Glazing contractors set large façade panes from a mobile crane. They need a vacuum glass lifter that hangs from the crane's hook, grips a pane on one side, and lets the crew turn it and bring it from flat to upright. Panes vary from job to job, so the same lifter must also take small ones. It often works in the gap between façade and scaffold, outdoors and in rain, with no mains cable during a lift. The gripped face is wiped dry first.

A torn hose or a leak must never drop a pane. The crew must be warned when the hold weakens, even if the supply has failed. Nobody may release a pane by one careless touch.

The maker is a small steel fabrication and machining shop that builds to order for single customers. Dedicated tooling is possible only for pieces needed by the hundred, and two fitters assemble each lifter.

| Need | Target or limit |
|---|---|
| Payload | 800 kg, as a pane 20 mm thick and up to 5.0 × 3.2 m, centred within 25 mm |
| Hold after one leak | whole payload, upright, factor 2 (EN 13155) |
| Smallest pane | 1.6 × 1.0 m, up to 250 kg; changed over without tools |
| Tilt | upright to flat, held at least every 20° |
| Turning in the pane's plane | endless, held at each quarter turn |
| Crew's force to tilt a full pane | at most 600 N in all, at its edge |
| Size with everything fitted, upright | 2.1 m wide, 2.9 m high, 320 mm deep from the glass |
| Mass | 220 kg |
| Hold after the supply fails | 5 minutes, with alarm |
| Working time per charge | one 8-hour shift |
| Crane hook | 2 t; needs an opening of 90 × 65 mm |
| Volume | 50 a year |

# The design

## What the pane asks for

The pane weighs 800 × 9.81 = 7.85 kN. Upright, only friction holds it, so this case sizes the grip. Flat, it hangs straight from the pads and bends the arms.

One leak must not matter, so there are two separate circuits, and either holds the whole pane. I count on 0.6 bar, a sealed diameter of 260 mm and friction of 0.5. One pad then holds π/4 × 0.26² × 60,000 × 0.5 = 1.59 kN sideways. Factor two needs 15.7 / 1.59 = 9.9 pads, so each circuit gets ten.

## Choices that set the layout

| Question | Taken | Rejected | Why |
|---|---|---|---|
| Pads | 20 of 300 mm | 12 of 400 mm | With one circuit lost, six large pads load the glass with 1.3 kN each instead of 785 N |
| Turning bearing | open slewing ring, tilt pivots inside it | central spindle, pivots behind it | A pivot 160 mm from the pads gives 7.85 kN × 0.168 m = 1.32 kN m, or 824 N at the pane's edge |
| Tilting | by hand, with a latched strut | electric actuator | It would have to hold 8.2 kN, and would add mass and battery load; the crew guides the pane anyway |
| Small panes | pinned extensions | telescopic arms | A 635 mm extension can't retract into a 403 mm socket |
| Vacuum reserve | closed cage beams | separate tanks | The beams are needed anyway and hold 52 × 72 × 484 mm = 1.8 l each |

Four long arms lie 17.3° from the vertical and two lie across. Four more pads sit on braces between them. The circuits alternate, which keeps each one's centre within 32 mm of the hub.

## A pivot close to the glass

The head's cheeks reach back through the ring, and the pivot lies 85 mm from the pad lips. The pane's middle is then about 93 mm from the pivot. With frame and pads I take 100 mm: 7.85 kN × 0.1 m = 785 N m. At an edge 1.6 m away that is 491 N.

The strut's lever is shortest upright, at 96 mm, so it carries 785 / 0.096 = 8.2 kN in compression. A sprung 15.9 mm bolt enters one of six blind holes in the strut's bar, one every 17° up to 85°. There the loaded lifter's lean adds the last 4 to 5°; with a hole at 90°, the pane would hang that far off level. The bolt's shear is 8,200 / 199 = 41 MPa. If the bolt's guide slips on its screws, the bolt rests on the tube's 2.5 mm wall at 8,200 / (15.9 × 2.5) = 206 MPa, below the 355 MPa yield.

The rope gives the bolt less than three times the hand's pull. Upright, friction at the bar alone is about 8.2 kN × 0.15 = 1.2 kN, so a chance pull doesn't free the latch under a full pane. The crew must first take the pane's moment. Near flat this moment fades and the latch draws easily, so there the crew must hold the pane before anyone touches the rope.

The strut sits outside the left pivot and loads it most: 4.6 kN of weight plus 8.2 × 270 / 209 = 10.6 kN. On a 22 mm pin, with 9.5 mm from boss to bush middle, that is 15.2 kN × 9.5 mm / 1,037 mm³ = 139 MPa. The pins are of ground stainless steel 420, because they run in bushes out in the rain.

## Turning and locking

A pane 25 mm off centre gives about 200 N m. A 15.8 mm sprung pin at radius 126 mm takes 200 / 0.126 = 1.6 kN in one of four notches. The bearing is a bought crossed-roller ring, 280 × 355 mm, which carries thrust and tipping together. A two-passage rotary union in the open centre lets the frame turn endlessly.

## Arms and pads

On one circuit, a long arm can carry 785 N at 545 and at 1,185 mm. At the hub this makes 785 × (0.353 + 0.993) = 1.06 kN m. A 50 × 50 × 4 tube with its rounded corners has a section modulus of about 10,000 mm³, so it sees 106 MPa before the braces help. A 10 mm cap leads the moment from each socket into hub plate and drum.

Extensions slide over 40 mm square spigots. The walls take the moment, and a clevis pin only keeps the arm on. Each pad slides 7 mm on a sprung stem, to follow the pane.

## How the pieces are made

| Pieces | Material | Process | What it asks of the shape |
|---|---|---|---|
| Frame, mast, cage | S355 tube | saw, drill, weld | one 50 mm section for all arms |
| Head ring, cheeks, hub plate | S355 | laser or plasma, then machining | bearing seats and pivots finished after welding |
| Lock pin, latch bolt | 42CrMo4 | turned | plain diameters |
| Pad seals | EPDM | moulded on aluminium cores | one shape; 1,000 a year justify a mould |
| Pad cores | aluminium 6061-T6 | laser-cut, tapped, rebated | flat disc |
| Gauge block, header | aluminium 6061-T6 | sawn, drilled, tapped | straight drillings |
| Control box and lid | DC01, 1.5 mm | laser, folded | corners welded shut |

Pump, bearing, union, valves, gauges, filters, switches, batteries and charger are bought.

## Vacuum, hoses and alarm

One 24 V diaphragm pump evacuates both reservoirs through check valves. Each circuit then has its own valve, gauge, filter and union passage. Switching off vents nothing.

The pump starts at -0.65 bar and stops at -0.72. Separate switches on the pads' side sound the alarm at -0.60, the value the pads are sized for; a 9 V block keeps it alive without the main batteries. A catch between the valve levers must be pressed before either can release. All wiring stays on the mast, so no wire crosses a joint. Self-closing couplings free the hoses of a removed arm.

## Assembly and service

1. Weld mast, head and frame; machine seats and pivots; leak-test the reservoirs; paint.
2. Press in the bushes, shim the head and insert the tilt pins.
3. Screw on the slewing ring, index lock, union and frame.
4. Fit the strut and set the upright stop screws to suit its latch.
5. Fit valves, gauges, pump and box.
6. Pin on the arms, then fit pads and hoses.

A pad comes off with one cross bolt and its hose. Behind the lid's four screws and two clips lie the batteries and the board.

## Check against the brief

| Target | Verdict |
|---|---|
| 800 kg, one circuit, factor 2 | Missed on paper, and to be tested. Ten pads give 2.0 with the pane plumb; as it leans, the worst-placed pad gives 1.8 at 260 mm, and about 2.0 if the pressed lip seals at 276 mm. Tilted on to 30° off plumb, where half the weight pulls straight at the pads, it gives 1.67 at 260 mm. The alarm must move to -0.73 bar, for 1.67 × 0.73 / 0.60 = 2.03, and the pump's switch points with it; that takes a pump that draws deeper than the present one's -0.85 bar, and the battery must be checked for it |
| Smallest pane | Met: bare frame 1.39 × 0.89 m; four pads hold 6.4 kN against 2.5 kN; pins and couplings open by hand |
| Tilt | Missed when upright: the hinge turns 0 to 85° and latches every 17°, but the loaded lifter leans, so a full pane hangs about 9° off plumb. Flat, the lean of 4 to 5° brings it to 89 to 90°, which is level within about 1°. Plumb would take a counterweight beyond the mass limit, so I ask the buyer whether 9° will do |
| Turning | Met: endless, four notches |
| Crew's force | To be checked with the damper: without it 491 N, or about 515 N with the pane 25 mm off centre, which leaves 600 - 515 = 85 N for its drag |
| Size | Met with the long arms upright: 1.87 m wide, 2.62 m high with the hanging strap, 285 mm deep. After a quarter turn the frame is 2.56 m wide, but the full pane in front of it is at least 3.2 m; empty, the frame is turned back |
| Mass | Met as drawn, on an estimate of 190 kg, which leaves 30 kg for the damper and the stronger pump; to be weighed with both |
| 5 minutes without supply | To be tested; the alarm has its own reserve |
| One shift | To be tested: 7 Ah / 2.5 A is at most 2.8 h of pump running |
| Hook | Met: opening 100 mm wide, and 72 mm high under the crown |
| Rain | To be tested with a spray on the closed box and on the pump, which stands in the open below it: the box's lid has a gasket, and switch and inlet sit in its floor |
| EN 13155 | To be tested, with a proof load on each circuit alone |
| 50 a year | Met: only the seal needs a dedicated mould |

Four weak spots remain:

- The eye must stay behind the turning arms, so the loaded lifter leans, by about 9° with the pane upright.
- The spigots' 2 mm of play lets an extension sag about 1°. Its outer pad can then lie 9 mm back, more than its 7 mm of travel, and the soft lip gives only 2 mm before the ribs bear. It isn't shown that a pad tipped by 1° seals there, so the play must shrink or the travel grow before release.
- The strut has no damper, so the crew controls the whole movement. A hydraulic damper must join mast and head, to let a pane down slowly if nobody holds it; its size, and its drag within the 600 N, must be worked out.
- The latch figures include no shock. They must be worked out for a bolt that drops in at the damped speed.

## A free-running tilt and a thin grip

The damper and the higher vacuum aren't yet in the model that follows. Both, the latch's shock sum, the outer pads' reach and the buyer's answer on the 9° hold up release.

design.py (build123d, millimetres) builds the pieces and their assembly, and ends with product, the parts list, where each made piece names the folder of its shop programs. Its other words: bodies: what moves as one, the first standing still; joins: how the copies of a body hold; joints: a tree, each at 0 in the pose drawn; stops: copies that meet at the end of a range; loops: pins that close a linkage; springs: their two ends; cables: drawn only; order: each copy with the way it comes from, and how far; show: about six seconds of the product at work; stands: false if it is held, hung or bolted down; mounted: what a wall, door or bench holds; along: threaded on before the wire is fixed; carries: the load of its use; yearly: how many are made in a year; spec: the ratings, loads, sizes and flows of such a product; tools: tool points with their payload. Part 1 of 4:

FILE: design.py
"""Crane-hung vacuum glass lifter: 20 pads on two circuits, 800 kg, turned and tilted by hand.

Places are given as (x, up, depth): across and upward from the hub, and from the glass toward the operator.
"""
from math import acos, atan2, cos, degrees, dist, hypot, radians, sin, tan

from build123d import *


HUB_HEIGHT = 1340  # on the crane's hook; the long strap reaches the floor
PAYLOAD = 800  # kg on either circuit

# Threads: diameter and pitch. G1/8 and G1/4 are the pipe threads of ISO 228.
M3, M4, M5, M6, M8, M10 = (3, 0.5), (4, 0.7), (5, 0.8), (6, 1), (8, 1.25), (10, 1.5)
G18, G14 = (9.73, 0.907), (13.16, 1.337)
CLEAR = {3: 3.4, 4: 4.5, 5: 5.5, 6: 6.6, 8: 9, 10: 11}
TAP_DRILL = {3: 2.5, 4: 3.3, 5: 4.2, 6: 5, 8: 6.8, 10: 8.5, 9.73: 8.8, 13.16: 11.8}
HOSE, HOSE_BORE, PORT_THREAD, G14_THREAD = 10, 6, 6, 9

# Suction pad
PAD_D, PAD_FACE, PAD_RIBS = 300, 7, (35, 62, 108)  # the ribs bear on the glass
CORE_D, CORE_T, CORE_KEY, REBATE_R, REBATE, RIM_SQUEEZE = 224, 10, 30, 100, 4, 0.8
BACKING_D, BACKING_BORE, BACKING_T, BACKING_DEPTH = 236, 134, 3, 23
PAD_BACK = BACKING_DEPTH + BACKING_T
PAD_BOLT, PAD_BOLT_SIDE, PAD_PORT = 80, 28, 60
BRIDGE_BOLTS = [(a * PAD_BOLT, b * PAD_BOLT_SIDE) for a in (1, -1) for b in (1, -1)]
BACKING_SCREWS = [(y, x) for x, y in BRIDGE_BOLTS]
BRIDGE_L, BRIDGE_W, BRIDGE_T, BRIDGE_WAIST, BRIDGE_DECK = 184, 76, 4, 40, 42
BRIDGE_KNEE, BRIDGE_SLOPE, BRIDGE_EAR = 49, 40, 24  # the slope is eased for the brake
EAR_HOLE, EAR_HOLE_AT = 6, (35, 30)
STEM_D, STEM_BORE, STEM_FLOOR, STEM_END, STEM_SPIGOT = 22, 14.5, 78, 83, 14
STEM_HOLE, STEM_SLOT, CROSS_BOLT, CROSS_HOLE = 22.5, 8.5, 71, 8.2
PAD_TRAVEL, SCREEN_D, SCREEN_T, SCREEN_LIP = 7, 16, 3, 1
ELBOW_RISE, ELBOW_REACH, FERRULE_L, FERRULE_GRIP = 32, 20, 22, 5

# Pad frame
TUBE, TUBE_WALL, TUBE_R, FRAME_DEPTH = 50, 4, 5, 75  # precision tube to EN 10305-5, with its inner bead removed
FRAME_BACK, SPRING_SEAT = FRAME_DEPTH - TUBE / 2, FRAME_DEPTH + TUBE / 2 - TUBE_WALL
ARM_ANGLE = 17.3
ARM_SIN, ARM_COS, ARM_TAN = sin(radians(ARM_ANGLE)), cos(radians(ARM_ANGLE)), tan(radians(ARM_ANGLE))
SOCKET_PAD, LONG_PADS, CROSS_PADS, BRACE_PAD = 545, (865, 1185), (465, 785), (160, 187)
LONG_JOINT, CROSS_JOINT, ARM_OVERHANG, TIE_UP = 595, 322, 45, 253
SPIGOT, SPIGOT_WALL, SPIGOT_IN, SPIGOT_OUT, PLUG_WELD, PLUG_WELD_AT = 40, 4, 125, 125, 14, (20, 100)
SPIGOT_CLEAR, SPRING_HOLE, VENT = 1, 17, 5
SPIGOT_SINK = 0.9  # it lies on the socket's back wall, at the plug welds, and has 2 of play in the tubes' bore
ARM_PIN, ARM_PIN_HOLE, ARM_PIN_AT, ARM_CLIP_AT = 10, 10.2, 63, 51.7
SPIGOT_PIN_HOLE = 12  # the tubes' walls take an arm's moment, and the pin only keeps it on
JOINT_GAP, ARM_GREASE_AT, GREASE_HOLE, PLUG_STUD = 0.5, 21, 8, 3
HUB_D, HUB_BORE, HUB_T, HUB_FACE, DRUM_T, SOCKET_CAP = 364, 240, 12, 87, 12, 10
SOCKET_FROM, DRAIN_AT, CLAMP_CIRCLE = HUB_D / 2 + SOCKET_CAP, 10, 260
DRUM_W = HUB_FACE - HUB_T - FRAME_BACK

# Slewing ring, a crossed-roller bearing 280 x 355
SLEW_BORE, SLEW_SPLIT, SLEW_D, SLEW_H, SLEW_STEP = 280, 316, 355, 25, 1
SLEW_INNER_CIRCLE, SLEW_OUTER_CIRCLE, HUB_SCREWS, RING_SCREWS, SLEW_SINK = 296, 336, 16, 8, 10
SEAT, SEAT_PLAY = 1.5, 0.1  # a recess in the hub and one in the head centre it; both are milled after welding
HUB_SEAT = HUB_FACE - SEAT

# Tilt head
RING_D, RING_BORE, RING_T = 400, 300, 12
RING_BACK = HUB_SEAT + SLEW_STEP + SLEW_H - SEAT
RING_FACE = RING_BACK + RING_T
TILT_DEPTH, TILT_RANGE = 85, 85  # mm and degrees; the loaded lifter's lean adds the rest to flat
CHEEK_X, CHEEK_T, CHEEK_BACK, CHEEK_NOSE = 98.5, 12, 60, 40
CHEEK_OUT = CHEEK_X + CHEEK_T
RIB_T, RIB_L, RIB_H = 8, 81, 30
PEG_AT, PEG_D, PEG_L, PEG_HEAD, PEG_SPIGOT = (132, 140), 14, 28, 20, 10
PIN_D, PIN_HEAD, PIN_HEAD_T, PIN_GROOVE = 22, 28, 4, (20, 7)
BUSH_D, BUSH_FLANGE, BUSH_FLANGE_T = 25, 32, 1.5
SHIM = 1.9  # a pack on each side, made up to the welded widths between 0 and 4
BOSS_D, BOSS_L, BOSS_SPIGOT = 45, 15, 38
SADDLE_T, SADDLE_BASE, SADDLE_TOP = 20, (-146, -80), 48
END_THREAD = 20  # M10 in the ends of the strut's posts
STOP_AT, HEEL = (86, 164), 136  # two screws set the upright stop to suit the latch
BUSH_PRESS, RUN, SLIDE = 0.07, 0.06, 0.2  # a shaft's size over or under its hole
LEAD_IN = 0.5  # chamfer at the mouth of a fitting bore
DOWEL_GRIP = 0.02  # a dowel's hole is reamed under size
STUD_GRIP, FIN = 0.09, 0.6  # ribs and knurls are drawn as they lie in their holes; free, they stand further out

# Index lock
INDEX_UP, INDEX_D, INDEX_NOTCH, INDEX_STEM, INDEX_COLLAR, INDEX_STROKE = -126, 16, 16.2, 10, 12, 13
INDEX_TIP, INDEX_SHOULDER, INDEX_TOP, RELIEF = 77, 106, 174, (6, 2.5)
NOTCH_R = 2 - INDEX_UP  # the notches reach past the pin
LOCK_T, LOCK_BOLT, LOCK_TOP = 8, (45, -180), -102
LOCK_FACE = RING_FACE + LOCK_T
BARREL_D, BARREL_BACK, BARREL_FLOOR, BARREL_TOP = 25, 90, 143, 149
LOCK_CHEEK_X, LOCK_CHEEK_T, LOCK_PIVOT, LOCK_ROLLER, LOCK_TAIL = 19, 5, (-173, 160), (-272, 150), (-245, 178)
LOCK_LEVER_X, LOCK_LEVER_T, SLEEVE_D, SLEEVE_BORE, TAIL_PIN, DOWEL = 6, 4, 14, 8.2, 8, 5
SLEEVE_L = 2 * LOCK_CHEEK_X - 0.4
LOCK_SWING = degrees(atan2(INDEX_STROKE, INDEX_UP - LOCK_PIVOT[0]))

# Mast and cage
MAST_BACK, MAST_FRONT = 160, 240
MAST_T, MAST_MID = MAST_FRONT - MAST_BACK, (MAST_BACK + MAST_FRONT) / 2
POST_W, POST_WALL, POST_X, POST_HOLE, POST_HOLE_AT, CAP_T = 40, 3, 262, 12, 26, 3
POST_IN, POST_OUT = POST_X - POST_W / 2, POST_X + POST_W / 2
CAP_GAP = 3  # groove between a post's cap and the top beam, filled by the bead that seals the reservoir to the post
CAGE_LOW, CAGE_TOP, BEAM_H, BEAM_WALL = 512, 1033, 60, 4
CAGE_FLOOR, POST_L = CAGE_LOW + BEAM_H, CAGE_TOP - CAP_T - CAGE_LOW
UPRIGHT_X, UPRIGHT_END, UPRIGHT_MITRE = 115, 182, 45
UPRIGHT_IN, UPRIGHT_OUT = UPRIGHT_X - POST_W / 2, UPRIGHT_X + POST_W / 2
FOOT_T, FOOT_TOP, FOOT_KNEE, FOOT_R = 15, 268, 130, 32
FOOT_X = UPRIGHT_IN - FOOT_T
WEB_T, WEB_DEPTH, WEB_TOP, WEB_KNEE, WEB_SLOPE, WEB_L, WEB_BEND = 6, 180, 166, 84, 50, 92, 14
ARCH_W, ARCH_R, ARCH_TOP = 130, 34, 24
RATING_W, RATING_H, RATING_UP = 102, 66, 129
TIE_W, TIE_T, MAST_TIE_UP = 50, 8, 229
GUSSET, GUSSET_T = 55, 6
EYE_BAR, EYE_R, EYE_LEG, EYE_DEPTH = 20, 60, 22, 182
EYE_PLATE_L, EYE_PLATE_W, EYE_PLATE_T = 180, 70, 8
PORT_BOSSES, PORT_RISE, PORT_L = {G18: (16, 22), G14: (20, 25)}, 3, 12  # neck and collar of the reservoirs' ports
BAR_X, BAR_W, BAR_T, BAR_LOW, BAR_TOP = 184, 40, 10, 540, 1005
LUG_L, LUG_W, LUG_H, LUG_WALL, LUG_R, LUG_UP = 40, 50, 20, 2, 3, 880
HOOK_L, HOOK_W, HOOK_H, HOOK_LIP, HOOK_SEAT, HOOK_UP = 25, 50, 45, 10, 27, 586
KEEPER_L, KEEPER_W, KEEPER_T, TOP_SHEAVE = 28, 40, 12, (526, 215)
ROPE_HOLE = 6  # in the post's back; the rope's knot lies inside
DRAIN = 221, 172  # x and depth of a plug in each reservoir's floor, on the side that hangs lowest
TIE_RISE, UPRIGHT_TIES, BAR_TIES = 7, (350, 470), (810, 900)  # they keep hose and cables out of the turning arms' way

# Tilt strut. Its own places are (x, along it from the upper pivot, toward the operator).
# The crew tilts the pane by its edge. Until they carry its moment, the load binds the latch, so that a chance pull on the rope can't let it fall.
STRUT_X, STRUT_TOP, STRUT_FOOT = -166, (455, 205), (-110, 175)
STRUT_TUBE, STRUT_WALL, STRUT_R, STRUT_HEAD = 32, 2.5, 4, 18  # precision tube to EN 10305-5, with its inner bead removed
STRUT_BAR, STRUT_BAR_R = 25, 2
STRUT_GROOVE = 4  # 45 degree groove all round for the eye's weld, which is dressed flush so that the tube closes on the eye
LATCH_STEP, CATCH_DEPTH = 17, 15  # degrees of tilt from one latch hole to the next; their depth
STRUT_CRANK, STRUT_START = dist(STRUT_FOOT, (0, TILT_DEPTH)), atan2(STRUT_FOOT[0], STRUT_FOOT[1] - TILT_DEPTH)
STRUT_LENGTHS = [dist(STRUT_TOP, (STRUT_CRANK * sin(STRUT_START + radians(tilt)), TILT_DEPTH + STRUT_CRANK * cos(STRUT_START + radians(tilt))))
                 for tilt in range(0, TILT_RANGE + 1, LATCH_STEP)]
STRUT_LONG, STRUT_SHORT = STRUT_LENGTHS[0], STRUT_LENGTHS[-1]
STRUT_LEAN = degrees(atan2(STRUT_TOP[1] - STRUT_FOOT[1], STRUT_TOP[0] - STRUT_FOOT[0]))
STRUT_END, STRUT_SIDE = STRUT_SHORT - STRUT_TUBE / 2, STRUT_X - STRUT_TUBE / 2
STRUT_POST_D, POST_SPIGOT, JOURNAL, JOURNAL_L, GREASE_AT = 32, 25, 22, STRUT_TUBE + 0.4, 333
JOURNAL_X, POST_SEAT = STRUT_X + JOURNAL_L / 2, POST_SPIGOT + 0.5
LATCH_AT, LATCH_D, LATCH_HOLE, LATCH_CATCH, LATCH_TIP, LATCH_L, LATCH_STROKE = -280, 16, 16.5, 17.5, -165, 50, 16
LATCH_T, LATCH_PLATE, LATCH_TOP, LATCH_LOW = 5, 11, -149, -309
GUIDE_L, GUIDE_W, GUIDE_REAMED, GUIDE_BORE = 68, 40, 53, 63
GUIDE_SCREWS = [(-191, LATCH_AT + 14), (-191, LATCH_AT - 14), (-242, LATCH_AT - 14)]
LATCH_PIVOT, LATCH_KNEE, LATCH_END, LATCH_PIN = (-211, -162), (-268, -245), (-372, -259), (-207, LATCH_AT)
LATCH_HEEL, HEEL_R, REST_ANGLE, LEVER_HOLE = (-248, -222), 8, -35, (-283, -203)
SHOULDER, SHOULDER_HOLE, SHOULDER_PLAY = 8, 8.1, 0.2  # DIN 923 M6
LINK_PIN, LINK_HEAD, PIN_SLOT = 8, (13, 3), 8.8
LEVER_BACK = LATCH_PLATE + LATCH_T + 0.1
LINK_BACK = LEVER_BACK + LATCH_T + 0.1
SHEAVE_D, SHEAVE_T, SHEAVE_ROOT, SHEAVE_RIM, SHEAVE_BORE, ROPE = 36, 12, 26, 3, 8.2, 5

# Vacuum panel
CIRCUIT_X = 48
PANEL_T, PANEL_DEPTH, PANEL_LOW = 3, 205, 398
VALVE_UP, VALVE_BODY, VALVE_NECK, SPINDLE, SPINDLE_FLATS = 425, 34, 16, 8, 6
VALVE_PORT_DEPTH = PANEL_DEPTH - PANEL_T - VALVE_BODY / 2
HANDLE_DEPTH, HANDLE_T, HANDLE_HUB, HANDLE_WAIST, HANDLE_L, HANDLE_TIP = 216, 5, 15, 16, 38, 6
RAMP_ANGLE, RAMP_LAND = 30, 0.5  # under the edge that leads back to suction
CATCH_UP, CATCH_D, CATCH_T, CATCH_STEM, CATCH_STROKE = 443, 22, 10, 8, 5
CUP_D, CUP_L, CUP_BORE, CUP_GUIDE, CUP_FLOOR = 20, 28, 13, 8.1, 15
CLIP_GROOVE = 6, 0.8  # DIN 6799
BLOCK_L, BLOCK_H, BLOCK_T, BLOCK_UP, BLOCK_DEPTH, BLOCK_SCREW = 158, 40, 32, 278, 200, (72, 13)
BLOCK_SCREWS = [(a * BLOCK_SCREW[0], b * BLOCK_SCREW[1]) for a in (1, -1) for b in (1, -1)]
GALLERY_DEPTH, MOUNT_T, GAUGE_D, GAUGE_RISE, FILTER_L = BLOCK_DEPTH + BLOCK_T / 2, 6, 68, 44, 72
MOUNT_X, ALARM_X, ALARM_L, PIPE_PLUG_L = 64, 18, 32, 8
CROSS_DRILLING = BLOCK_L / 2 - ALARM_X + 6
FITTING_AXIS, FITTING_REACH, CONNECTOR_L, CHECK_L = 15, 22, 16, 76

# Rotary union and distributors
UNION_D, UNION_FRONT = 46, 108
UNION_PORTS, UNION_OUTLET, UNION_SCREW = (74, 92), 11, 17  # depths of the blue and the red port; places in the rotor's end
STAY_UP, STAY_W, STAY_T, STAY_X = -33, 20, 4, CHEEK_X + CHEEK_T / 2
STAY_BUSH, STAY_GAP = 13, 1
UNION_BAR_T, UNION_BAR_W, UNION_BAR_SCREWS = 4, 30, (204, 240)
CUBE, CUBE_H, CUBE_AT, TEE_AXIS, COUPLING_L = 25, 22, (256, 59), 13, 66
LINE_SIDE, LINE_DEPTHS, SPLITTER_L, SPLITTER_OFFSET = 45, (66, 84), 56, 15  # a spanner passes between the lines and the tube
LINE_STUD, BRACE_CLIP, ARM_CLIPS = 6, 109, (427, 497)

# Pump and header
PUMP_X, PUMP_UP, PUMP_DEPTH, PUMP_HEAD, PUMP_SCREW = -107, 629, 192, 52, 45
PUMP_PLATE_W, PUMP_PLATE_L, PUMP_PLATE_T, PUMP_FOOT_T = 44, 106, 8, 5
PUMP_FOOT = CAGE_FLOOR + PUMP_PLATE_T
CHECK_X, SWITCH_X, BEAM_PORT_DEPTH, TOP_PORT_X = 127, -210, 215, 140
HEADER_X, HEADER_L, HEADER_H, HEADER_T, HEADER_UP, HEADER_GALLERY = 135, 72, 40, 25, 596, 5
HEADER_CHECK, HEADER_SWITCH, HEADER_SCREWS, HEADER_SCREW_UP = 21, 46, (36, 62), -13
OUTLET_X, HOSE_DEPTH = 60, 145  # the blue reservoir's outlet; where the red hoses pass behind the cage

# Control box
BOX_UP, LID_W, LID_H, LID_RIM, LID_FACE, SHEET = 855, 400, 200, 15, 280, 1.5
BOX_W, BOX_H, BOX_T = LID_W - 10, LID_H - 10, 115.1
GASKET_T, GASKET_W, GASKET_OVER, SEAL_WASHER = 5, 7, 2, 1.6  # the box's rim squeezes the gasket by a third
BOX_LOW, BOX_WALL = BOX_UP - BOX_H / 2, MAST_BACK + SHEET
PILLAR_D, PILLAR_L, PILLAR_UP = 12, LID_FACE - SHEET - BOX_WALL - 2 * SEAL_WASHER, 84
PILLARS = [(a * BAR_X, b * PILLAR_UP) for a in (1, -1) for b in (1, -1)]
WINDOW_AT, WINDOW_W, WINDOW_H, WINDOW_T, OVERLAY_W, OVERLAY_H, OVERLAY_T = (-35, -6), 32, 116, 2, 332, 152, 0.5
FLOOR_DEPTH, PANEL_HOLE, PANEL_PART_L, FUSE_L = 230, 22.5, 45, 32
PUMP_GLAND, LEFT_GLAND, RIGHT_GLAND, MAIN_SWITCH, BUZZER, INLET, FUSE_DEPTH = -20, -82, 163, 31, 83, 133, 186
CLIP_X, CLIP_DEPTH, CLIP_STUD, CLIP_HOLE, CLIP_BARB = 142, 255, 12, 5, 0.4
VENT_AT, VENT_HOLE = (-145, 935), 12.3  # lets the batteries' gas out
BACK_GLANDS = [(-128, 786), (-150, 786)]  # for the alarm switches' cables
BATTERY_L, BATTERY_H, BATTERY_T, BATTERY_UP, TERMINAL_X, TERMINAL_GAP = 151, 94, 65, 874, 135, 40
BATTERY_PLAY, FOAM_L, FOAM_W, FOAM_T = 3, 60, 18, 4.5  # each battery is sold within 2 in length and height; foam pads fill the play
BATTERY_MID = BATTERY_UP - BATTERY_PLAY / 2  # they stand on the cradle's lower wall
CRADLE_T, CRADLE_W, CRADLE_FLANGE, CRADLE_STUD, CRADLE_LUG = 2, 220, 19, (68, 60), 24
CUSHION_W, CUSHION_H, CUSHION_T, BATTERY_BACK = 280, 60, 5, BOX_WALL + 3.5  # foam takes up the batteries' tolerance
CLINCH_HOLE, TAG_T = 4.2, 0.8  # for the pressed-in studs and standoffs; an earth tag
CRADLE_FACE, CRADLE_HALF = BATTERY_BACK + BATTERY_T + CRADLE_T, (BATTERY_H + BATTERY_PLAY) / 2
FUSE_X, FUSE_STUD, FUSE_AT = 92, 26, 214  # the battery's fuse, on the cradle
BOARD_X, BOARD_W, BOARD_H, BOARD_T, BOARD_SCREW, STANDOFF = -50, 120, 100, 1.6, (54, 30), 20
BOARD_SCREWS = [(a * BOARD_SCREW[0], b * BOARD_SCREW[1]) for a in (1, -1) for b in (1, -1)]
BOARD_FUSE = -13, 30  # the pump's fuse holder, which has a fixing hole
BOARD_DEPTH = CRADLE_FACE - CRADLE_T + STANDOFF
TERMINALS = {"pump": (-1, 18), "left switch": (-1, 6), "blue pads": (-1, -6), "red pads": (-1, -18),
             "battery": (1, 18), "right switch": (1, 6), "reserve": (1, -6), "buzzer": (1, -18)}  # edge, height
CHARGER_X, CHARGER_L, CHARGER_W, CHARGER_T, CHARGER_SCREW, EARTH_AT, LID_EARTH = 95, 76, 52, 34, 31, (150, 778), (152, 852)

RIGHT, LEFT, UP, DOWN, FRONT, BACK = (Vector(v) for v in ((1, 0, 0), (-1, 0, 0), (0, 1, 0), (0, -1, 0), (0, 0, 1), (0, 0, -1)))
STANDING = (Align.CENTER, Align.CENTER, Align.MIN)
SIDES = (1, -1)


# ---------------------------------------------------------------- sketches and features

def polar(r, angle):
    return r * cos(radians(angle)), r * sin(radians(angle))


def bolt_circle(d, count):
    return [polar(d / 2, (k + 0.5) * 360 / count) for k in range(count)]


HUB_HOLES, RING_HOLES, CLAMP_HOLES = bolt_circle(SLEW_INNER_CIRCLE, HUB_SCREWS), bolt_circle(SLEW_OUTER_CIRCLE, RING_SCREWS), bolt_circle(CLAMP_CIRCLE, 4)


def outline(*corners, plane=Plane.XY):
    """A polygon; a third number rounds that corner."""
    points = [c[:2] for c in corners]
    if sum(a[0] * b[1] - a[1] * b[0] for a, b in zip(points, points[1:] + points[:1])) < 0:
        points.reverse()
    with BuildSketch(plane) as sketch:
        Polygon(*points, align=None)
        for x, y, *radius in corners:
            if radius and radius[0]:
                fillet(sketch.vertices().sort_by_distance((x, y, 0))[0], radius[0])
    return sketch.sketch


def belt(*wheels):
    """The outline of a belt laid anticlockwise round circles (x, y, r); r = 0 is a corner, r < 0 a hollow."""
    runs = []
    for (x0, y0, r0), (x1, y1, r1) in zip(wheels, wheels[1:] + wheels[:1]):
        a = atan2(y1 - y0, x1 - x0) - acos((r0 - r1) / hypot(x1 - x0, y1 - y0))
        runs.append(((x0 + r0 * cos(a), y0 + r0 * sin(a)), (x1 + r1 * cos(a), y1 + r1 * sin(a))))
    with BuildSketch() as sketch:
        with BuildLine():
            for (a, b), (c, _) in zip(runs, runs[1:] + runs[:1]):
                run = Line(a, b)
                if dist(b, c) > 1e-6:
                    TangentArc(b, c, tangent=run % 1)
        make_face()
    return sketch.sketch


def half_section(*corners):
    """Points (radius, z) of a piece that is turned about z."""
    return outline(*corners, plane=Plane.XZ)


def tube_section(w, h, wall, r, at=0):
    """A tube along x, w across y and h across z; without a wall, a bar."""
    with BuildSketch(Plane.YZ.offset(at)) as sketch:
        RectangleRounded(w, h, r) if r else Rectangle(w, h)
        if wall:
            inside = w - 2 * wall, h - 2 * wall
            RectangleRounded(*inside, r - wall, mode=Mode.SUBTRACT) if r > wall else Rectangle(*inside, mode=Mode.SUBTRACT)
    return sketch.sketch


def strip(path, t, r, plane):
    """The section of bent sheet: path is one face, the metal lies to its left, r is the inside radius."""
    ways = [(Vector(b) - Vector(a)).normalized() for a, b in zip(path, path[1:])]
    near, far = [], []
    for point, a, b in zip(path, ways[:1] + ways, ways + ways[-1:]):
        other = Vector(point) + Vector(-a.Y - b.Y, a.X + b.X) * (t / (1 + a.dot(b)))
        turn = a.cross(b).Z
        radii = (0, 0) if abs(turn) < 1e-6 else (r + t, r) if turn > 0 else (r, r + t)
        near.append((*point, radii[0]))
        far.append((other.X, other.Y, radii[1]))
    return outline(*near, *far[::-1], plane=plane)


def hexagon(flats, z=0):
    with BuildSketch(Plane.XY.offset(z)) as sketch:
        RegularPolygon(flats / 2, 6, major_radius=False)
    return sketch.sketch


def rod(at, along, d, length, mode=Mode.ADD):
    with Locations(Plane(at, z_dir=along)):
        Cylinder(d / 2, length, align=STANDING, mode=mode)


def block(x, y, z, mode=Mode.ADD):
    """A box between two values on each axis."""
    with Locations((sum(x) / 2, sum(y) / 2, sum(z) / 2)):
        Box(abs(x[1] - x[0]), abs(y[1] - y[0]), abs(z[1] - z[0]), mode=mode)


def bore(at, along, d, depth):
    rod(at, along, d, depth, Mode.SUBTRACT)


def holes(points, d, depth, z=0):
    for x, y in points:
        bore((x, y, z), FRONT, d, depth)


def lead_in(at, along, d):
    with Locations(Plane(at, z_dir=along)):
        Cone(d / 2 + LEAD_IN, d / 2 - LEAD_IN, 2 * LEAD_IN, align=STANDING, mode=Mode.SUBTRACT)


def seat(at, along, d, length):
    """A reamed hole with a lead-in at both ends."""
    bore(at, along, d, length)
    lead_in(at, along, d)
    lead_in(Vector(at) + along * length, -along, d)


def passage(at, along, d, depth):
    """A drilled hole with the drill's point."""
    bore(at, along, d, depth)
    with Locations(Plane(Vector(at) + along * depth, z_dir=along)):
        Cone(d / 2, 0, 0.3 * d, align=STANDING, mode=Mode.SUBTRACT)


def blind_thread(at, along, thread, depth):
    """A tapped hole, drilled three pitches deeper."""
    bore(at, along, thread[0], depth)
    bore(at, along, TAP_DRILL[thread[0]], depth + 3 * thread[1])


def mitre(at, angle, keep):
    """Saws a tube off through x = at; the cut moves by tan(angle) along x for each millimetre of y."""
    split(bisect_by=Plane((at, 0, 0), z_dir=(1, -tan(radians(angle)), 0)), keep=keep)


def stem_holes(at, size=TUBE, play=0):
    """Where a pad's stem enters the back of a tube, and its cross bolt passes."""
    bore((at, 0, -size / 2), FRONT, STEM_HOLE + play, TUBE_WALL + 1)
    bore((at, -size / 2, CROSS_BOLT - FRAME_DEPTH), UP, CROSS_HOLE + play, size)


def coil(spring):
    with BuildPart() as part:
        Cylinder(spring["outer"] / 2, spring["fitted_length"], align=STANDING)
        bore((0, 0, 0), FRONT, spring["outer"] - 2 * spring["wire"], spring["fitted_length"])
    return part.part


# ---------------------------------------------------------------- pads

PAD_SPRING = dict(wire=1.2, outer=14, active_coils=5, free_length=31, fitted_length=SPRING_SEAT - STEM_FLOOR)


def make_pad_seal():
    """Bonded to the core and wrapped round its rim, where the backing clamps it in a rebate. The lip seals, and the ribs carry the glass."""
    lip, rim, core, clamped = PAD_D / 2, BACKING_D / 2 + 0.3, BACKING_DEPTH - CORE_T, BACKING_DEPTH + RIM_SQUEEZE
    with BuildPart() as part:
        revolve(half_section((0, PAD_FACE), (lip - 27, PAD_FACE), (lip - 6, 0), (lip, 0), (lip, 2), (lip - 3, 4.5), (lip - 25, 14), (rim + 4, PAD_BACK),
                             (rim, PAD_BACK), (rim, BACKING_DEPTH), (CORE_D / 2, BACKING_DEPTH), (CORE_D / 2 - 1, clamped), (REBATE_R + 1, clamped), (REBATE_R, BACKING_DEPTH),
                             (REBATE_R, BACKING_DEPTH - REBATE), (CORE_D / 2, BACKING_DEPTH - REBATE), (CORE_D / 2, core), (CORE_KEY / 2, core), (CORE_KEY / 2, BACKING_DEPTH),
                             (BACKING_BORE / 2 - 0.3, BACKING_DEPTH), (BACKING_BORE / 2 - 1, PAD_BACK), (0, PAD_BACK)), Axis.Z)
        for r in PAD_RIBS:
            revolve(half_section((r - 5, PAD_FACE), (r - 3.5, 2), (r + 3.5, 2), (r + 5, PAD_FACE)), Axis.Z)
        reach = PAD_RIBS[-1] + 6
        block((-reach, reach), (-3, 3), (0, PAD_FACE), Mode.SUBTRACT)  # air channels across the ribs
        block((-3, 3), (-reach, reach), (0, PAD_FACE), Mode.SUBTRACT)
        holes([(PAD_PORT, PAD_PORT)], 0.96 * SCREEN_D, SCREEN_T, core - SCREEN_T)
        holes([(PAD_PORT, PAD_PORT)], SCREEN_D - 2 * SCREEN_LIP, core)  # the lip keeps the filter in
    return part.part


def make_pad_core():
    with BuildPart() as part:
        Cylinder(CORE_D / 2, CORE_T - REBATE, align=STANDING)
        Cylinder(REBATE_R, CORE_T, align=STANDING)
        holes([(0, 0)], CORE_KEY, CORE_T)
        holes(BRIDGE_BOLTS + BACKING_SCREWS, M6[0], CORE_T)
        holes([(PAD_PORT, PAD_PORT)], G14[0], CORE_T)
    return part.part


def make_pad_backing():
    with BuildPart() as part:
        Cylinder(BACKING_D / 2, BACKING_T, align=STANDING)
        holes([(0, 0)], BACKING_BORE, BACKING_T)
        holes(BRIDGE_BOLTS + BACKING_SCREWS, CLEAR[6], BACKING_T)
        holes([(PAD_PORT, PAD_PORT)], 14, BACKING_T)
    return part.part


def make_pad_bridge():
    rise = BRIDGE_DECK - BRIDGE_T - PAD_BACK
    foot = BRIDGE_KNEE + rise / tan(radians(BRIDGE_SLOPE)) - BRIDGE_T * tan(radians(BRIDGE_SLOPE / 2))
    knee = foot - rise / tan(radians(BRIDGE_SLOPE))
    path = [(-BRIDGE_L / 2, 0), (-foot, 0), (-knee, rise), (knee, rise), (foot, 0), (BRIDGE_L / 2, 0)]
    with BuildPart() as part:
        extrude(strip(path, BRIDGE_T, BRIDGE_T, Plane.XZ), BRIDGE_W / 2, both=True)
        fillet(part.edges().filter_by(Axis.Z), 5)
        with BuildSketch():
            with Locations(*[(0, s * (BRIDGE_WAIST + BRIDGE_W) / 2) for s in SIDES]):
                RectangleRounded(2 * BRIDGE_EAR, BRIDGE_W, 5)
        extrude(amount=BRIDGE_DECK, mode=Mode.SUBTRACT)
        holes(BRIDGE_BOLTS, CLEAR[6], BRIDGE_T)
        holes([(a * EAR_HOLE_AT[0], b * EAR_HOLE_AT[1]) for a in SIDES for b in SIDES], EAR_HOLE, BRIDGE_T, rise)
        holes([(0, 0)], STEM_SPIGOT + 0.3, BRIDGE_T, rise)
    return part.part


def make_pad_stem():
    """Stands on the bridge, plug-welded from below. The cross bolt rides in its slot, and the spring in its end bears on the tube's far wall."""
    top, r = STEM_END - BRIDGE_DECK, STEM_D / 2
    with BuildPart() as part:
        revolve(half_section((0, -3), (STEM_SPIGOT / 2, -3), (STEM_SPIGOT / 2, 0), (r, 0), (r, top - 1), (r - 1, top), (0, top)), Axis.Z)
        bore((0, 0, top), BACK, STEM_BORE, STEM_END - STEM_FLOOR)
        with BuildSketch(Plane.XZ):
            with Locations((0, CROSS_BOLT - PAD_TRAVEL / 2 - BRIDGE_DECK)):
                SlotOverall(PAD_TRAVEL + M8[0], STEM_SLOT, rotation=90)
        extrude(amount=r, both=True, mode=Mode.SUBTRACT)
    return part.part


def make_pad_spring():
    return coil(PAD_SPRING)


# ---------------------------------------------------------------- pad frame; x of a radial tube is the distance from the hub

def socket(joint):
    with BuildPart() as part:
        extrude(tube_section(TUBE, TUBE, TUBE_WALL, TUBE_R, SOCKET_FROM), joint - SOCKET_FROM)
        for at in PLUG_WELD_AT:
            bore((joint - at, 0, -TUBE / 2), FRONT, PLUG_WELD, TUBE_WALL)
    return part.part


def make_long_socket():
    with BuildPart() as part:
        add(socket(LONG_JOINT))
        stem_holes(SOCKET_PAD)
        bore((SOCKET_FROM + DRAIN_AT, 0, -TUBE / 2), FRONT, VENT, TUBE_WALL)
        for at in ARM_CLIPS:
            bore((at, -TUBE / 2, 0), UP, LINE_STUD, TUBE)
    return part.part


def make_cross_socket():
    with BuildPart() as part:
        add(socket(CROSS_JOINT))
        for at in UNION_BAR_SCREWS:
            bore((at, 0, -TUBE / 2), FRONT, M4[0], TUBE_WALL)
    return part.part


def make_socket_cap():
    """Welded to all four walls of a socket, it takes the arm's moment into the hub plate and the drum."""
    with BuildPart() as part:
        extrude(tube_section(TUBE, TUBE, 0, 0, HUB_D / 2), SOCKET_CAP)
    return part.part


def make_arm_spigot():
    """x = 0 is the arm's joint."""
    with BuildPart() as part:
        extrude(Pos(0, 0, -SPIGOT_SINK) * tube_section(SPIGOT, SPIGOT, SPIGOT_WALL, TUBE_R, -SPIGOT_IN), SPIGOT_IN + SPIGOT_OUT)
        stem_holes(SOCKET_PAD - LONG_JOINT, SPIGOT + 2 * SPIGOT_SINK, SPIGOT_CLEAR)
        bore((SOCKET_PAD - LONG_JOINT, 0, 0), FRONT, SPRING_HOLE, SPIGOT / 2)
        bore((ARM_PIN_AT, -SPIGOT / 2, -SPIGOT_SINK), UP, SPIGOT_PIN_HOLE, SPIGOT)
        for at in UNION_BAR_SCREWS:
            bore((at - CROSS_JOINT, 0, -SPIGOT / 2 - SPIGOT_SINK), FRONT, VENT, SPIGOT_WALL)  # clears tap and screw in a cross socket
    return part.part


def extension(joint, pads):
    with BuildPart() as part:
        extrude(tube_section(TUBE, TUBE, TUBE_WALL, TUBE_R, joint + JOINT_GAP), pads[-1] + ARM_OVERHANG - joint - JOINT_GAP)
        bore((joint + ARM_GREASE_AT, 0, TUBE / 2), BACK, GREASE_HOLE, TUBE_WALL)
        bore((joint + ARM_PIN_AT, -TUBE / 2, 0), UP, ARM_PIN_HOLE, TUBE)
        for at in pads:
            stem_holes(at)
    return part.part


def make_long_extension():
    return extension(LONG_JOINT, LONG_PADS)


def make_cross_extension():
    return extension(CROSS_JOINT, CROSS_PADS)


BRACE_FROM = (TUBE / 2 - BRACE_PAD[1]) / ARM_COS
BRACE_TO = (BRACE_PAD[0] * ARM_COS - BRACE_PAD[1] * ARM_SIN - TUBE / 2) / sin(radians(2 * ARM_ANGLE))
BRACE_MITRES = ARM_ANGLE, 2 * ARM_ANGLE - 90


def make_right_brace():
    """From a cross socket to a long socket; x = 0 is its pad."""
    with BuildPart() as part:
        extrude(tube_section(TUBE, TUBE, TUBE_WALL, TUBE_R, BRACE_FROM - TUBE), BRACE_TO - BRACE_FROM + 2 * TUBE)
        mitre(BRACE_FROM, BRACE_MITRES[0], Keep.TOP)
        mitre(BRACE_TO, BRACE_MITRES[1], Keep.BOTTOM)
        stem_holes(0)
        bore((BRACE_CLIP, -TUBE / 2, 0), UP, LINE_STUD, TUBE_WALL)
    return part.part


def make_left_brace():
    with BuildPart() as part:
        add(mirror(make_right_brace(), Plane.XZ, mode=Mode.PRIVATE))
    return part.part


TIE_HALF = TIE_UP * ARM_TAN - TUBE / 2 / ARM_COS


def make_frame_tie():
    with BuildPart() as part:
        extrude(tube_section(TUBE, TUBE, TUBE_WALL, TUBE_R), TIE_HALF + TUBE, both=True)
        mitre(-TIE_HALF, -ARM_ANGLE, Keep.TOP)
        mitre(TIE_HALF, ARM_ANGLE, Keep.BOTTOM)
        bore((0, 0, -TUBE / 2), FRONT, VENT, TUBE_WALL)
    return part.part


HUB_RECESS = (SLEW_BORE - SEAT_PLAY) / 2, SLEW_D / 2 + 1


def make_hub_plate():
    """A flat for each socket. The index pin drops into one of four notches; the four small holes hold it on the mill."""
    with BuildPart() as part:
        with BuildSketch():
            Circle(HUB_D / 2 - 1)
            for angle in (0, 90 - ARM_ANGLE, 90 + ARM_ANGLE):
                Rectangle(HUB_D, TUBE + 4, rotation=angle)
            Circle(HUB_BORE / 2, mode=Mode.SUBTRACT)
            for angle in (0, 90):
                SlotCenterToCenter(2 * NOTCH_R, INDEX_NOTCH, rotation=angle, mode=Mode.SUBTRACT)
        extrude(amount=HUB_T)
        with BuildSketch(Plane.XY.offset(HUB_T)):
            Circle(HUB_RECESS[1])
            Circle(HUB_RECESS[0], mode=Mode.SUBTRACT)
        extrude(amount=-SEAT, mode=Mode.SUBTRACT)
        holes(HUB_HOLES, CLEAR[8], HUB_T)
        holes(CLAMP_HOLES, CLEAR[6], HUB_T)
    return part.part


def make_hub_drum():
    with BuildPart() as part:
        Cylinder(HUB_D / 2, DRUM_W, align=STANDING)
        holes([(0, 0)], HUB_D - 2 * DRUM_T, DRUM_W)
    return part.part


DISTRIBUTORS = [(a * CUBE_AT[0], b * CUBE_AT[1]) for b in SIDES for a in SIDES]


def make_union_bar():
    """Crosses behind the hub, and carries the union's rotor and the four distributors."""
    with BuildPart() as part:
        with BuildSketch():
            Rectangle(2 * CUBE_AT[0], UNION_BAR_W)
            Circle(UNION_D / 2 + 2)
            with Locations(*[(s * CUBE_AT[0], 0) for s in SIDES]):
                SlotCenterToCenter(2 * CUBE_AT[1], CUBE - 1, rotation=90)
        extrude(amount=UNION_BAR_T)
        holes([(s * x, 0) for s in SIDES for x in (UNION_SCREW, *UNION_BAR_SCREWS)], CLEAR[4], UNION_BAR_T)
        holes(DISTRIBUTORS + [(0, s * UNION_OUTLET) for s in SIDES], 10, UNION_BAR_T)
    return part.part


def make_distributor():
    with BuildPart() as part:
        Box(CUBE, CUBE, CUBE_H, align=STANDING)
        for at, along in (((0, 0, 0), FRONT), ((CUBE / 2, 0, CUBE_H / 2), LEFT), ((0, CUBE / 2, CUBE_H / 2), DOWN)):
            bore(at, along, G18[0], 7.5)
            passage(at, along, TAP_DRILL[G18[0]], dist(at, (0, 0, CUBE_H / 2)) + 1)
    return part.part


def make_union_stay():
    """Keeps the union's housing from turning, through a rubber bush, so that the slewing ring alone carries the frame."""
    with BuildPart() as part:
        with BuildSketch():
            RectangleRounded(2 * CHEEK_OUT, STAY_W, 3)
        extrude(amount=STAY_T)
        holes([(s * STAY_X, 0) for s in SIDES], CLEAR[5], STAY_T)
        holes([(0, 0)], STAY_BUSH, STAY_T)
    return part.part


# ---------------------------------------------------------------- tilt head; side plates are drawn in (up, depth)

LOCK_BOLTS, STOP_SCREWS = ([(s * x, up) for s in SIDES] for x, up in (LOCK_BOLT, STOP_AT))


def make_head_ring():
    with BuildPart() as part:
        Cylinder(RING_D / 2, RING_T, align=STANDING)
        holes([(0, 0)], RING_BORE, RING_T)
        holes([(0, 0)], SLEW_D + SEAT_PLAY, SEAT)
        holes(RING_HOLES + STOP_SCREWS, M8[0], RING_T)
        holes(LOCK_BOLTS, M10[0], RING_T)
    return part.part


def make_head_cheek():
    """Stands on the ring and reaches back through it to the tilt pin."""
    with BuildPart() as part:
        extrude(belt((-160, RING_FACE, 0), (-96, RING_FACE, 0), (-CHEEK_NOSE, HUB_FACE, 0), (-CHEEK_NOSE, CHEEK_BACK, 0), (0, TILT_DEPTH, TILT_DEPTH - CHEEK_BACK),
                     (CHEEK_NOSE, HUB_FACE, 0), (96, RING_FACE, 0), (156, RING_FACE, 0), (*PEG_AT, 15), (*STRUT_FOOT, 22)), CHEEK_T, dir=FRONT)
        seat((0, TILT_DEPTH, 0), FRONT, BUSH_D, CHEEK_T)
        holes([STRUT_FOOT], POST_SEAT, CHEEK_T)
        holes([PEG_AT], PEG_SPIGOT + 0.3, CHEEK_T)
        blind_thread((STAY_UP, CHEEK_BACK, CHEEK_T / 2), UP, M5, 11)
    return part.part


def make_head_rib():
    with BuildPart() as part:
        extrude(outline((0, 0), (RIB_L, 0), (RIB_L, 4), (0, RIB_H)), RIB_T)
    return part.part


def make_post_saddle():
    """Welded to the ring, the left cheek and the strut's post, it takes the post's overhung load off the cheek."""
    up, depth = STRUT_FOOT
    with BuildPart() as part:
        extrude(outline(*[(at, RING_FACE) for at in SADDLE_BASE], (up + SADDLE_TOP / 2, depth), (up - SADDLE_TOP / 2, depth)), SADDLE_T)
        holes([STRUT_FOOT], STRUT_POST_D, SADDLE_T)
    return part.part


def make_strap_peg():
    r = PEG_D / 2
    with BuildPart() as part:
        revolve(half_section((0, 1 - CHEEK_T), (PEG_SPIGOT / 2, 1 - CHEEK_T), (PEG_SPIGOT / 2, 0), (r, 0), (r, PEG_L), (PEG_HEAD / 2, PEG_L),
                             (PEG_HEAD / 2, PEG_L + 3), (PEG_HEAD / 2 - 1, PEG_L + 4), (0, PEG_L + 4)), Axis.Z)
    return part.part


def strut_post(spigot, reach):
    """Welded through its plate or tube; the strut swings on its journal."""
    r, j, end = STRUT_POST_D / 2, (JOURNAL - RUN) / 2, reach + JOURNAL_L
    with BuildPart() as part:
        revolve(half_section((0, -spigot), (POST_SPIGOT / 2 - 1, -spigot), (POST_SPIGOT / 2, 1 - spigot), (POST_SPIGOT / 2, 0), (r, 0), (r, reach), (j, reach),
                             (j, end - 1), (j - 1, end), (0, end)), Axis.Z)
        blind_thread((0, 0, end), BACK, M10, END_THREAD)
    return part.part


def make_lower_strut_post():
    return strut_post(CHEEK_T, -JOURNAL_X - CHEEK_OUT)


def make_upper_strut_post():
    return strut_post(POST_W, -JOURNAL_X - UPRIGHT_OUT)


BOSS_END = FOOT_X - BOSS_L
TILT_PIN_L = CHEEK_OUT - BOSS_END + 2


def make_tilt_pin():
    """Ground. It goes through the boss from inside, a set screw in its groove keeps it there, and the cheek's bush runs on its end."""
    r, neck, head = (PIN_D - RUN) / 2, PIN_GROOVE[0] / 2, PIN_HEAD / 2
    near, far = ((BOSS_L - s * PIN_GROOVE[1]) / 2 for s in SIDES)
    with BuildPart() as part:
        revolve(half_section((0, -PIN_HEAD_T), (head - 1, -PIN_HEAD_T), (head, 1 - PIN_HEAD_T), (head, 0), (r, 0), (r, near), (neck, near), (neck, far), (r, far),
                             (r, TILT_PIN_L - 1), (r - 1, TILT_PIN_L), (0, TILT_PIN_L)), Axis.Z)
    return part.part


# ---------------------------------------------------------------- index lock

INDEX_SPRING = dict(wire=1.2, outer=15.4, active_coils=9, free_length=58, fitted_length=BARREL_FLOOR - INDEX_SHOULDER)


def make_lock_plate():
    with BuildPart() as part:
        extrude(belt((-20, LOCK_TOP - 6, 6), (-LOCK_BOLT[0], LOCK_BOLT[1], 14), (0, -150, 47), (*LOCK_BOLT, 14), (20, LOCK_TOP - 6, 6)), LOCK_T, dir=FRONT)
        holes([(0, INDEX_UP)], BARREL_D + 0.3, LOCK_T)
        holes(LOCK_BOLTS, CLEAR[10], LOCK_T)
    return part.part


def make_lock_cheek():
    with BuildPart() as part:
        extrude(belt((*LOCK_ROLLER, 12), (-200, LOCK_FACE, 0), (LOCK_TOP - 12, LOCK_FACE, 0), (LOCK_TOP - 12, LOCK_FACE + 12, 0), (*LOCK_PIVOT, 13)), LOCK_CHEEK_T, dir=FRONT)
        holes([LOCK_PIVOT, LOCK_ROLLER], SLEEVE_BORE, LOCK_CHEEK_T)
    return part.part


def make_lock_barrel():
    """z is the depth."""
    r = BARREL_D / 2
    with BuildPart() as part:
        revolve(half_section((0, BARREL_BACK), (r - 0.5, BARREL_BACK), (r, BARREL_BACK + 0.5), (r, BARREL_TOP), (0, BARREL_TOP)), Axis.Z)
        bore((0, 0, BARREL_BACK), FRONT, INDEX_D, BARREL_FLOOR - BARREL_BACK)
        lead_in((0, 0, BARREL_BACK), FRONT, INDEX_D)
        bore((0, 0, BARREL_TOP), BACK, INDEX_STEM, BARREL_TOP - BARREL_FLOOR)
    return part.part


def make_index_pin():
    """z is the depth. The collar meets the barrel's floor when the pin is out."""
    r, stem, collar, end = (INDEX_D - SLIDE) / 2, (INDEX_STEM - SLIDE) / 2, BARREL_FLOOR - INDEX_STROKE, INDEX_TOP + 10
    neck, thread = RELIEF[0] / 2, INDEX_TOP + RELIEF[1]
    with BuildPart() as part:
        revolve(half_section((0, INDEX_TIP), (r - 1, INDEX_TIP), (r, INDEX_TIP + 1), (r, INDEX_SHOULDER), (INDEX_COLLAR / 2, INDEX_SHOULDER), (INDEX_COLLAR / 2, collar),
                             (stem, collar), (stem, INDEX_TOP), (neck, INDEX_TOP), (neck, thread), (M8[0] / 2, thread), (M8[0] / 2, end - 1), (neck, end), (0, end)), Axis.Z)
        bore((-stem, 0, LOCK_PIVOT[1]), RIGHT, DOWEL - DOWEL_GRIP, INDEX_STEM)
    return part.part


def make_index_spring():
    return coil(INDEX_SPRING)


def make_lock_lever():
    half = LOCK_PIVOT[1] - BARREL_TOP
    with BuildPart() as part:
        extrude(belt((*LOCK_TAIL, 9), (*LOCK_PIVOT, half), (INDEX_UP, LOCK_PIVOT[1], half)), LOCK_LEVER_T, dir=FRONT)
        with BuildSketch():
            with Locations((INDEX_UP + 1, LOCK_PIVOT[1])):
                SlotCenterToCenter(4, DOWEL + 0.25)
        extrude(amount=LOCK_LEVER_T, mode=Mode.SUBTRACT)
        holes([LOCK_PIVOT], SLEEVE_D + 0.3, LOCK_LEVER_T)
        holes([LOCK_TAIL], TAIL_PIN + 0.3, LOCK_LEVER_T)
    return part.part


def make_lock_sleeve():
    """One is the lever's hub, the other the roller for the cord."""
    with BuildPart() as part:
        Cylinder(SLEEVE_D / 2, SLEEVE_L)
        Hole(SLEEVE_BORE / 2)
    return part.part


def make_cord_pin():
    with BuildPart() as part:
        Cylinder(TAIL_PIN / 2, 2 * (LOCK_LEVER_X + LOCK_LEVER_T))
    return part.part


# ---------------------------------------------------------------- mast and cage

def make_cage_post():
    """One end takes the rope and its sheave; the right post is the same, turned over."""
    with BuildPart() as part:
        extrude(tube_section(MAST_T, POST_W, POST_WALL, TUBE_R), POST_L)
        for at in (POST_HOLE_AT, POST_L - POST_HOLE_AT):
            bore((at, MAST_T / 2, 0), DOWN, POST_HOLE, POST_WALL)
        bore((TOP_SHEAVE[0] - CAGE_LOW, TOP_SHEAVE[1] - MAST_MID, -POST_W / 2), FRONT, M6[0], POST_WALL)
        bore((POST_HOLE_AT, -MAST_T / 2, 0), UP, ROPE_HOLE, POST_WALL)
    return part.part


def make_post_cap():
    with BuildPart() as part:
        with BuildSketch():
            RectangleRounded(POST_W - CAP_GAP, MAST_T, TUBE_R)
        extrude(amount=CAP_T)
    return part.part


def port_hole(thread):
    return PORT_BOSSES[thread][0] + 0.5


def port_boss(thread):
    """Welded into a reservoir, then tapped; z = 0 is the wall's outside."""
    neck, collar = (d / 2 for d in PORT_BOSSES[thread])
    with BuildPart() as part:
        revolve(half_section((0, PORT_RISE - PORT_L), (neck - 0.5, PORT_RISE - PORT_L), (neck, PORT_RISE - PORT_L + 0.5), (neck, 0), (collar, 0), (collar, PORT_RISE), (0, PORT_RISE)), Axis.Z)
        bore((0, 0, PORT_RISE), BACK, thread[0], PORT_L)
    return part.part


def make_small_port():
    return port_boss(G18)


def make_large_port():
    return port_boss(G14)


def reservoir():
    """A beam that the posts close, with a tapped drain in its floor."""
    with BuildPart() as part:
        extrude(tube_section(BEAM_H, MAST_T, BEAM_WALL, TUBE_R), POST_IN, both=True)
        bore((DRAIN[0], -BEAM_H / 2, DRAIN[1] - MAST_MID), UP, G18[0], BEAM_WALL)
    return part.part


def make_bottom_beam():
    """The blue circuit's reservoir."""
    with BuildPart() as part:
        add(reservoir())
        bore((CHECK_X, BEAM_H / 2, BEAM_PORT_DEPTH - MAST_MID), DOWN, port_hole(G14), BEAM_WALL)
        bore((SWITCH_X, BEAM_H / 2, BEAM_PORT_DEPTH - MAST_MID), DOWN, port_hole(G18), BEAM_WALL)
        bore((OUTLET_X, -BEAM_H / 2, VALVE_PORT_DEPTH - MAST_MID), UP, port_hole(G18), BEAM_WALL)
    return part.part


def make_top_beam():
    """The red circuit's reservoir."""
    with BuildPart() as part:
        add(reservoir())
        bore((TOP_PORT_X, 0, -MAST_T / 2), FRONT, port_hole(G18), BEAM_WALL)
    return part.part


def make_eye_plate():
    """Spreads the eye's pull to the beam's side walls."""
    with BuildPart() as part:
        extrude(tube_section(EYE_PLATE_T, EYE_PLATE_W, 0, 0), EYE_PLATE_L / 2, both=True)
    return part.part

def make_lifting_eye():
    """Opens 100 wide for a 2 t crane hook."""
    with BuildPart() as part:
        with BuildLine():
            Line((-EYE_R, 0), (-EYE_R, EYE_LEG))
            ThreePointArc((-EYE_R, EYE_LEG), (0, EYE_LEG + EYE_R), (EYE_R, EYE_LEG))
            Line((EYE_R, EYE_LEG), (EYE_R, 0))
        with BuildSketch(Plane((-EYE_R, 0, 0), z_dir=UP)):
            Circle(EYE_BAR / 2)
        sweep()
    return part.part


def make_right_upright():
    """x runs down from the cage."""
    with BuildPart() as part:
        extrude(tube_section(MAST_T, POST_W, POST_WALL, TUBE_R), CAGE_LOW)
        mitre(CAGE_LOW - UPRIGHT_END, -UPRIGHT_MITRE, Keep.BOTTOM)
    return part.part


def make_left_upright():
    with BuildPart() as part:
        add(make_right_upright())
        holes([(CAGE_LOW - STRUT_TOP[0], STRUT_TOP[1] - MAST_MID)], POST_SEAT, POST_W, -POST_W / 2)
        for up in UPRIGHT_TIES:
            bore((CAGE_LOW - up, -MAST_T / 2, 0), UP, CLEAR[5], POST_WALL)
    return part.part


def make_gusset():
    with BuildPart() as part:
        extrude(outline((0, 0), (GUSSET, 0), (GUSSET, 3), (3, GUSSET), (0, GUSSET)), GUSSET_T)
    return part.part


def make_foot_plate():
    """Its heel meets a stop screw in the head ring when the frame is upright."""
    with BuildPart() as part:
        extrude(belt((0, TILT_DEPTH, FOOT_R), (128, HEEL, 0), (178, HEEL, 0), (203, MAST_BACK, 0), (FOOT_TOP, MAST_BACK, 0), (FOOT_TOP, MAST_FRONT, 0),
                     (FOOT_KNEE + 10, MAST_FRONT - 20, 20)), FOOT_T, dir=FRONT)
        holes([(0, TILT_DEPTH)], BOSS_SPIGOT + 1, FOOT_T)
    return part.part


def make_pivot_boss():
    length = FOOT_T + BOSS_L
    with BuildPart() as part:
        revolve(half_section((0, 0), (BOSS_SPIGOT / 2, 0), (BOSS_SPIGOT / 2, FOOT_T), (BOSS_D / 2, FOOT_T), (BOSS_D / 2, length - 1), (BOSS_D / 2 - 1, length), (0, length)), Axis.Z)
        seat((0, 0, 0), FRONT, PIN_D, length)
        bore((BOSS_D / 2, 0, FOOT_T + BOSS_L / 2), LEFT, M6[0], BOSS_D / 2)
    return part.part


def make_foot_web():
    """Ties the foot plates. The arch clears the union and the lock when the frame lies flat. Its origin is the knee."""
    down, back = polar(WEB_L, WEB_SLOPE)
    with BuildPart() as part:
        extrude(strip([(WEB_TOP - WEB_KNEE, 0), (0, 0), (-down, -back)], WEB_T, WEB_BEND, Plane.YZ), FOOT_X, both=True)
        slope = Plane((0, 0, 0), x_dir=RIGHT, z_dir=(0, -back, down))
        arch = belt((-ARCH_W / 2, -WEB_L - 1, 0), (ARCH_W / 2, -WEB_L - 1, 0), (0, -ARCH_TOP - ARCH_R, ARCH_R))
        extrude(slope * arch, WEB_T + 1, both=True, mode=Mode.SUBTRACT)
    return part.part


def make_rating_plate():
    with BuildPart() as part:
        with BuildSketch():
            RectangleRounded(RATING_W, RATING_H, 2)
        extrude(amount=OVERLAY_T)
    return part.part


def make_mast_tie():
    with BuildPart() as part:
        Box(2 * FOOT_X, TIE_W, TIE_T, align=STANDING)
    return part.part


def make_gauge_mount():
    """A tab on each upright; between them, the fittings on the gauge block's back pass."""
    low, step, top = -BLOCK_H / 2, FOOT_TOP - BLOCK_UP, BLOCK_H / 2
    with BuildPart() as part:
        extrude(outline((MOUNT_X, low, 3), (FOOT_X, low), (FOOT_X, step), (UPRIGHT_IN, step), (UPRIGHT_IN, top), (MOUNT_X, top, 3)), MOUNT_T)
        holes(BLOCK_SCREWS[:2], M5[0], MOUNT_T)
    return part.part


def make_valve_panel():
    """Its origin lies on its face, between the valves."""
    low = PANEL_LOW - VALVE_UP
    with BuildPart() as part:
        extrude(strip([(CAGE_LOW - VALVE_UP, 0), (low, 0), (low, MAST_BACK + TUBE_R - PANEL_DEPTH)], PANEL_T, PANEL_T, Plane.YZ), UPRIGHT_IN, both=True)
        holes([(s * CIRCUIT_X, 0) for s in SIDES], VALVE_NECK + 0.3, PANEL_T, -PANEL_T)
        holes([(0, CATCH_UP - VALVE_UP)], CUP_BORE, PANEL_T, -PANEL_T)
    return part.part


def make_back_bar():
    """Carries the box; its origin is at the box's middle. The small holes take the header and the ties."""
    with BuildPart() as part:
        block((-BAR_W / 2, BAR_W / 2), (BAR_LOW - BOX_UP, BAR_TOP - BOX_UP), (0, BAR_T))
        holes([(0, s * PILLAR_UP) for s in SIDES], CLEAR[6], BAR_T)
        holes([(HEADER_X + x - BAR_X, HEADER_UP + HEADER_SCREW_UP - BOX_UP) for x in HEADER_SCREWS], CLEAR[5], BAR_T)
        holes([(HEADER_X + HEADER_SCREWS[0] - BAR_X, up - BOX_UP) for up in BAR_TIES], CLEAR[5], BAR_T)
    return part.part


def make_side_lug():
    with BuildPart() as part:
        extrude(tube_section(LUG_H, LUG_W, LUG_WALL, LUG_R), LUG_L)
    return part.part


def make_stowing_hook():
    """Takes the coiled rope and straps."""
    with BuildPart() as part:
        block((0, HOOK_L), (0, HOOK_H), (0, HOOK_W))
        block((0, HOOK_L - HOOK_LIP), (HOOK_SEAT, HOOK_H), (0, HOOK_W), Mode.SUBTRACT)
    return part.part


def make_rope_keeper():
    with BuildPart() as part:
        block((0, KEEPER_L), (0, KEEPER_T), (-KEEPER_W / 2, KEEPER_W / 2))
    return part.part


def make_pump_plate():
    with BuildPart() as part:
        with BuildSketch():
            RectangleRounded(PUMP_PLATE_W, PUMP_PLATE_L, 3)
        extrude(amount=PUMP_PLATE_T)
        holes([(0, s * PUMP_SCREW) for s in SIDES], M5[0], PUMP_PLATE_T)
    return part.part


# ---------------------------------------------------------------- tilt strut and its latch

LATCH_SPRING = dict(wire=1.2, outer=14.5, active_coils=7, free_length=48, fitted_length=LATCH_TIP - LATCH_L - (STRUT_SIDE - GUIDE_BORE))


def latch_swing():
    """How far the latch lever turns to draw the bolt."""
    arm, link = dist(LATCH_PIVOT, LATCH_KNEE), dist(LATCH_KNEE, LATCH_PIN)
    angles = []
    for x in (LATCH_PIN[0], LATCH_PIN[0] - LATCH_STROKE):
        span = dist(LATCH_PIVOT, (x, LATCH_AT))
        angles.append(atan2(LATCH_PIVOT[0] - x, LATCH_PIVOT[1] - LATCH_AT) + acos((arm ** 2 + span ** 2 - link ** 2) / (2 * arm * span)))
    return degrees(angles[1] - angles[0])


LATCH_SWING = latch_swing()
LATCH_REST = tuple(a + b for a, b in zip(LATCH_HEEL, polar(HEEL_R + 4.25, REST_ANGLE)))  # the lever rests on an M5 screw's head
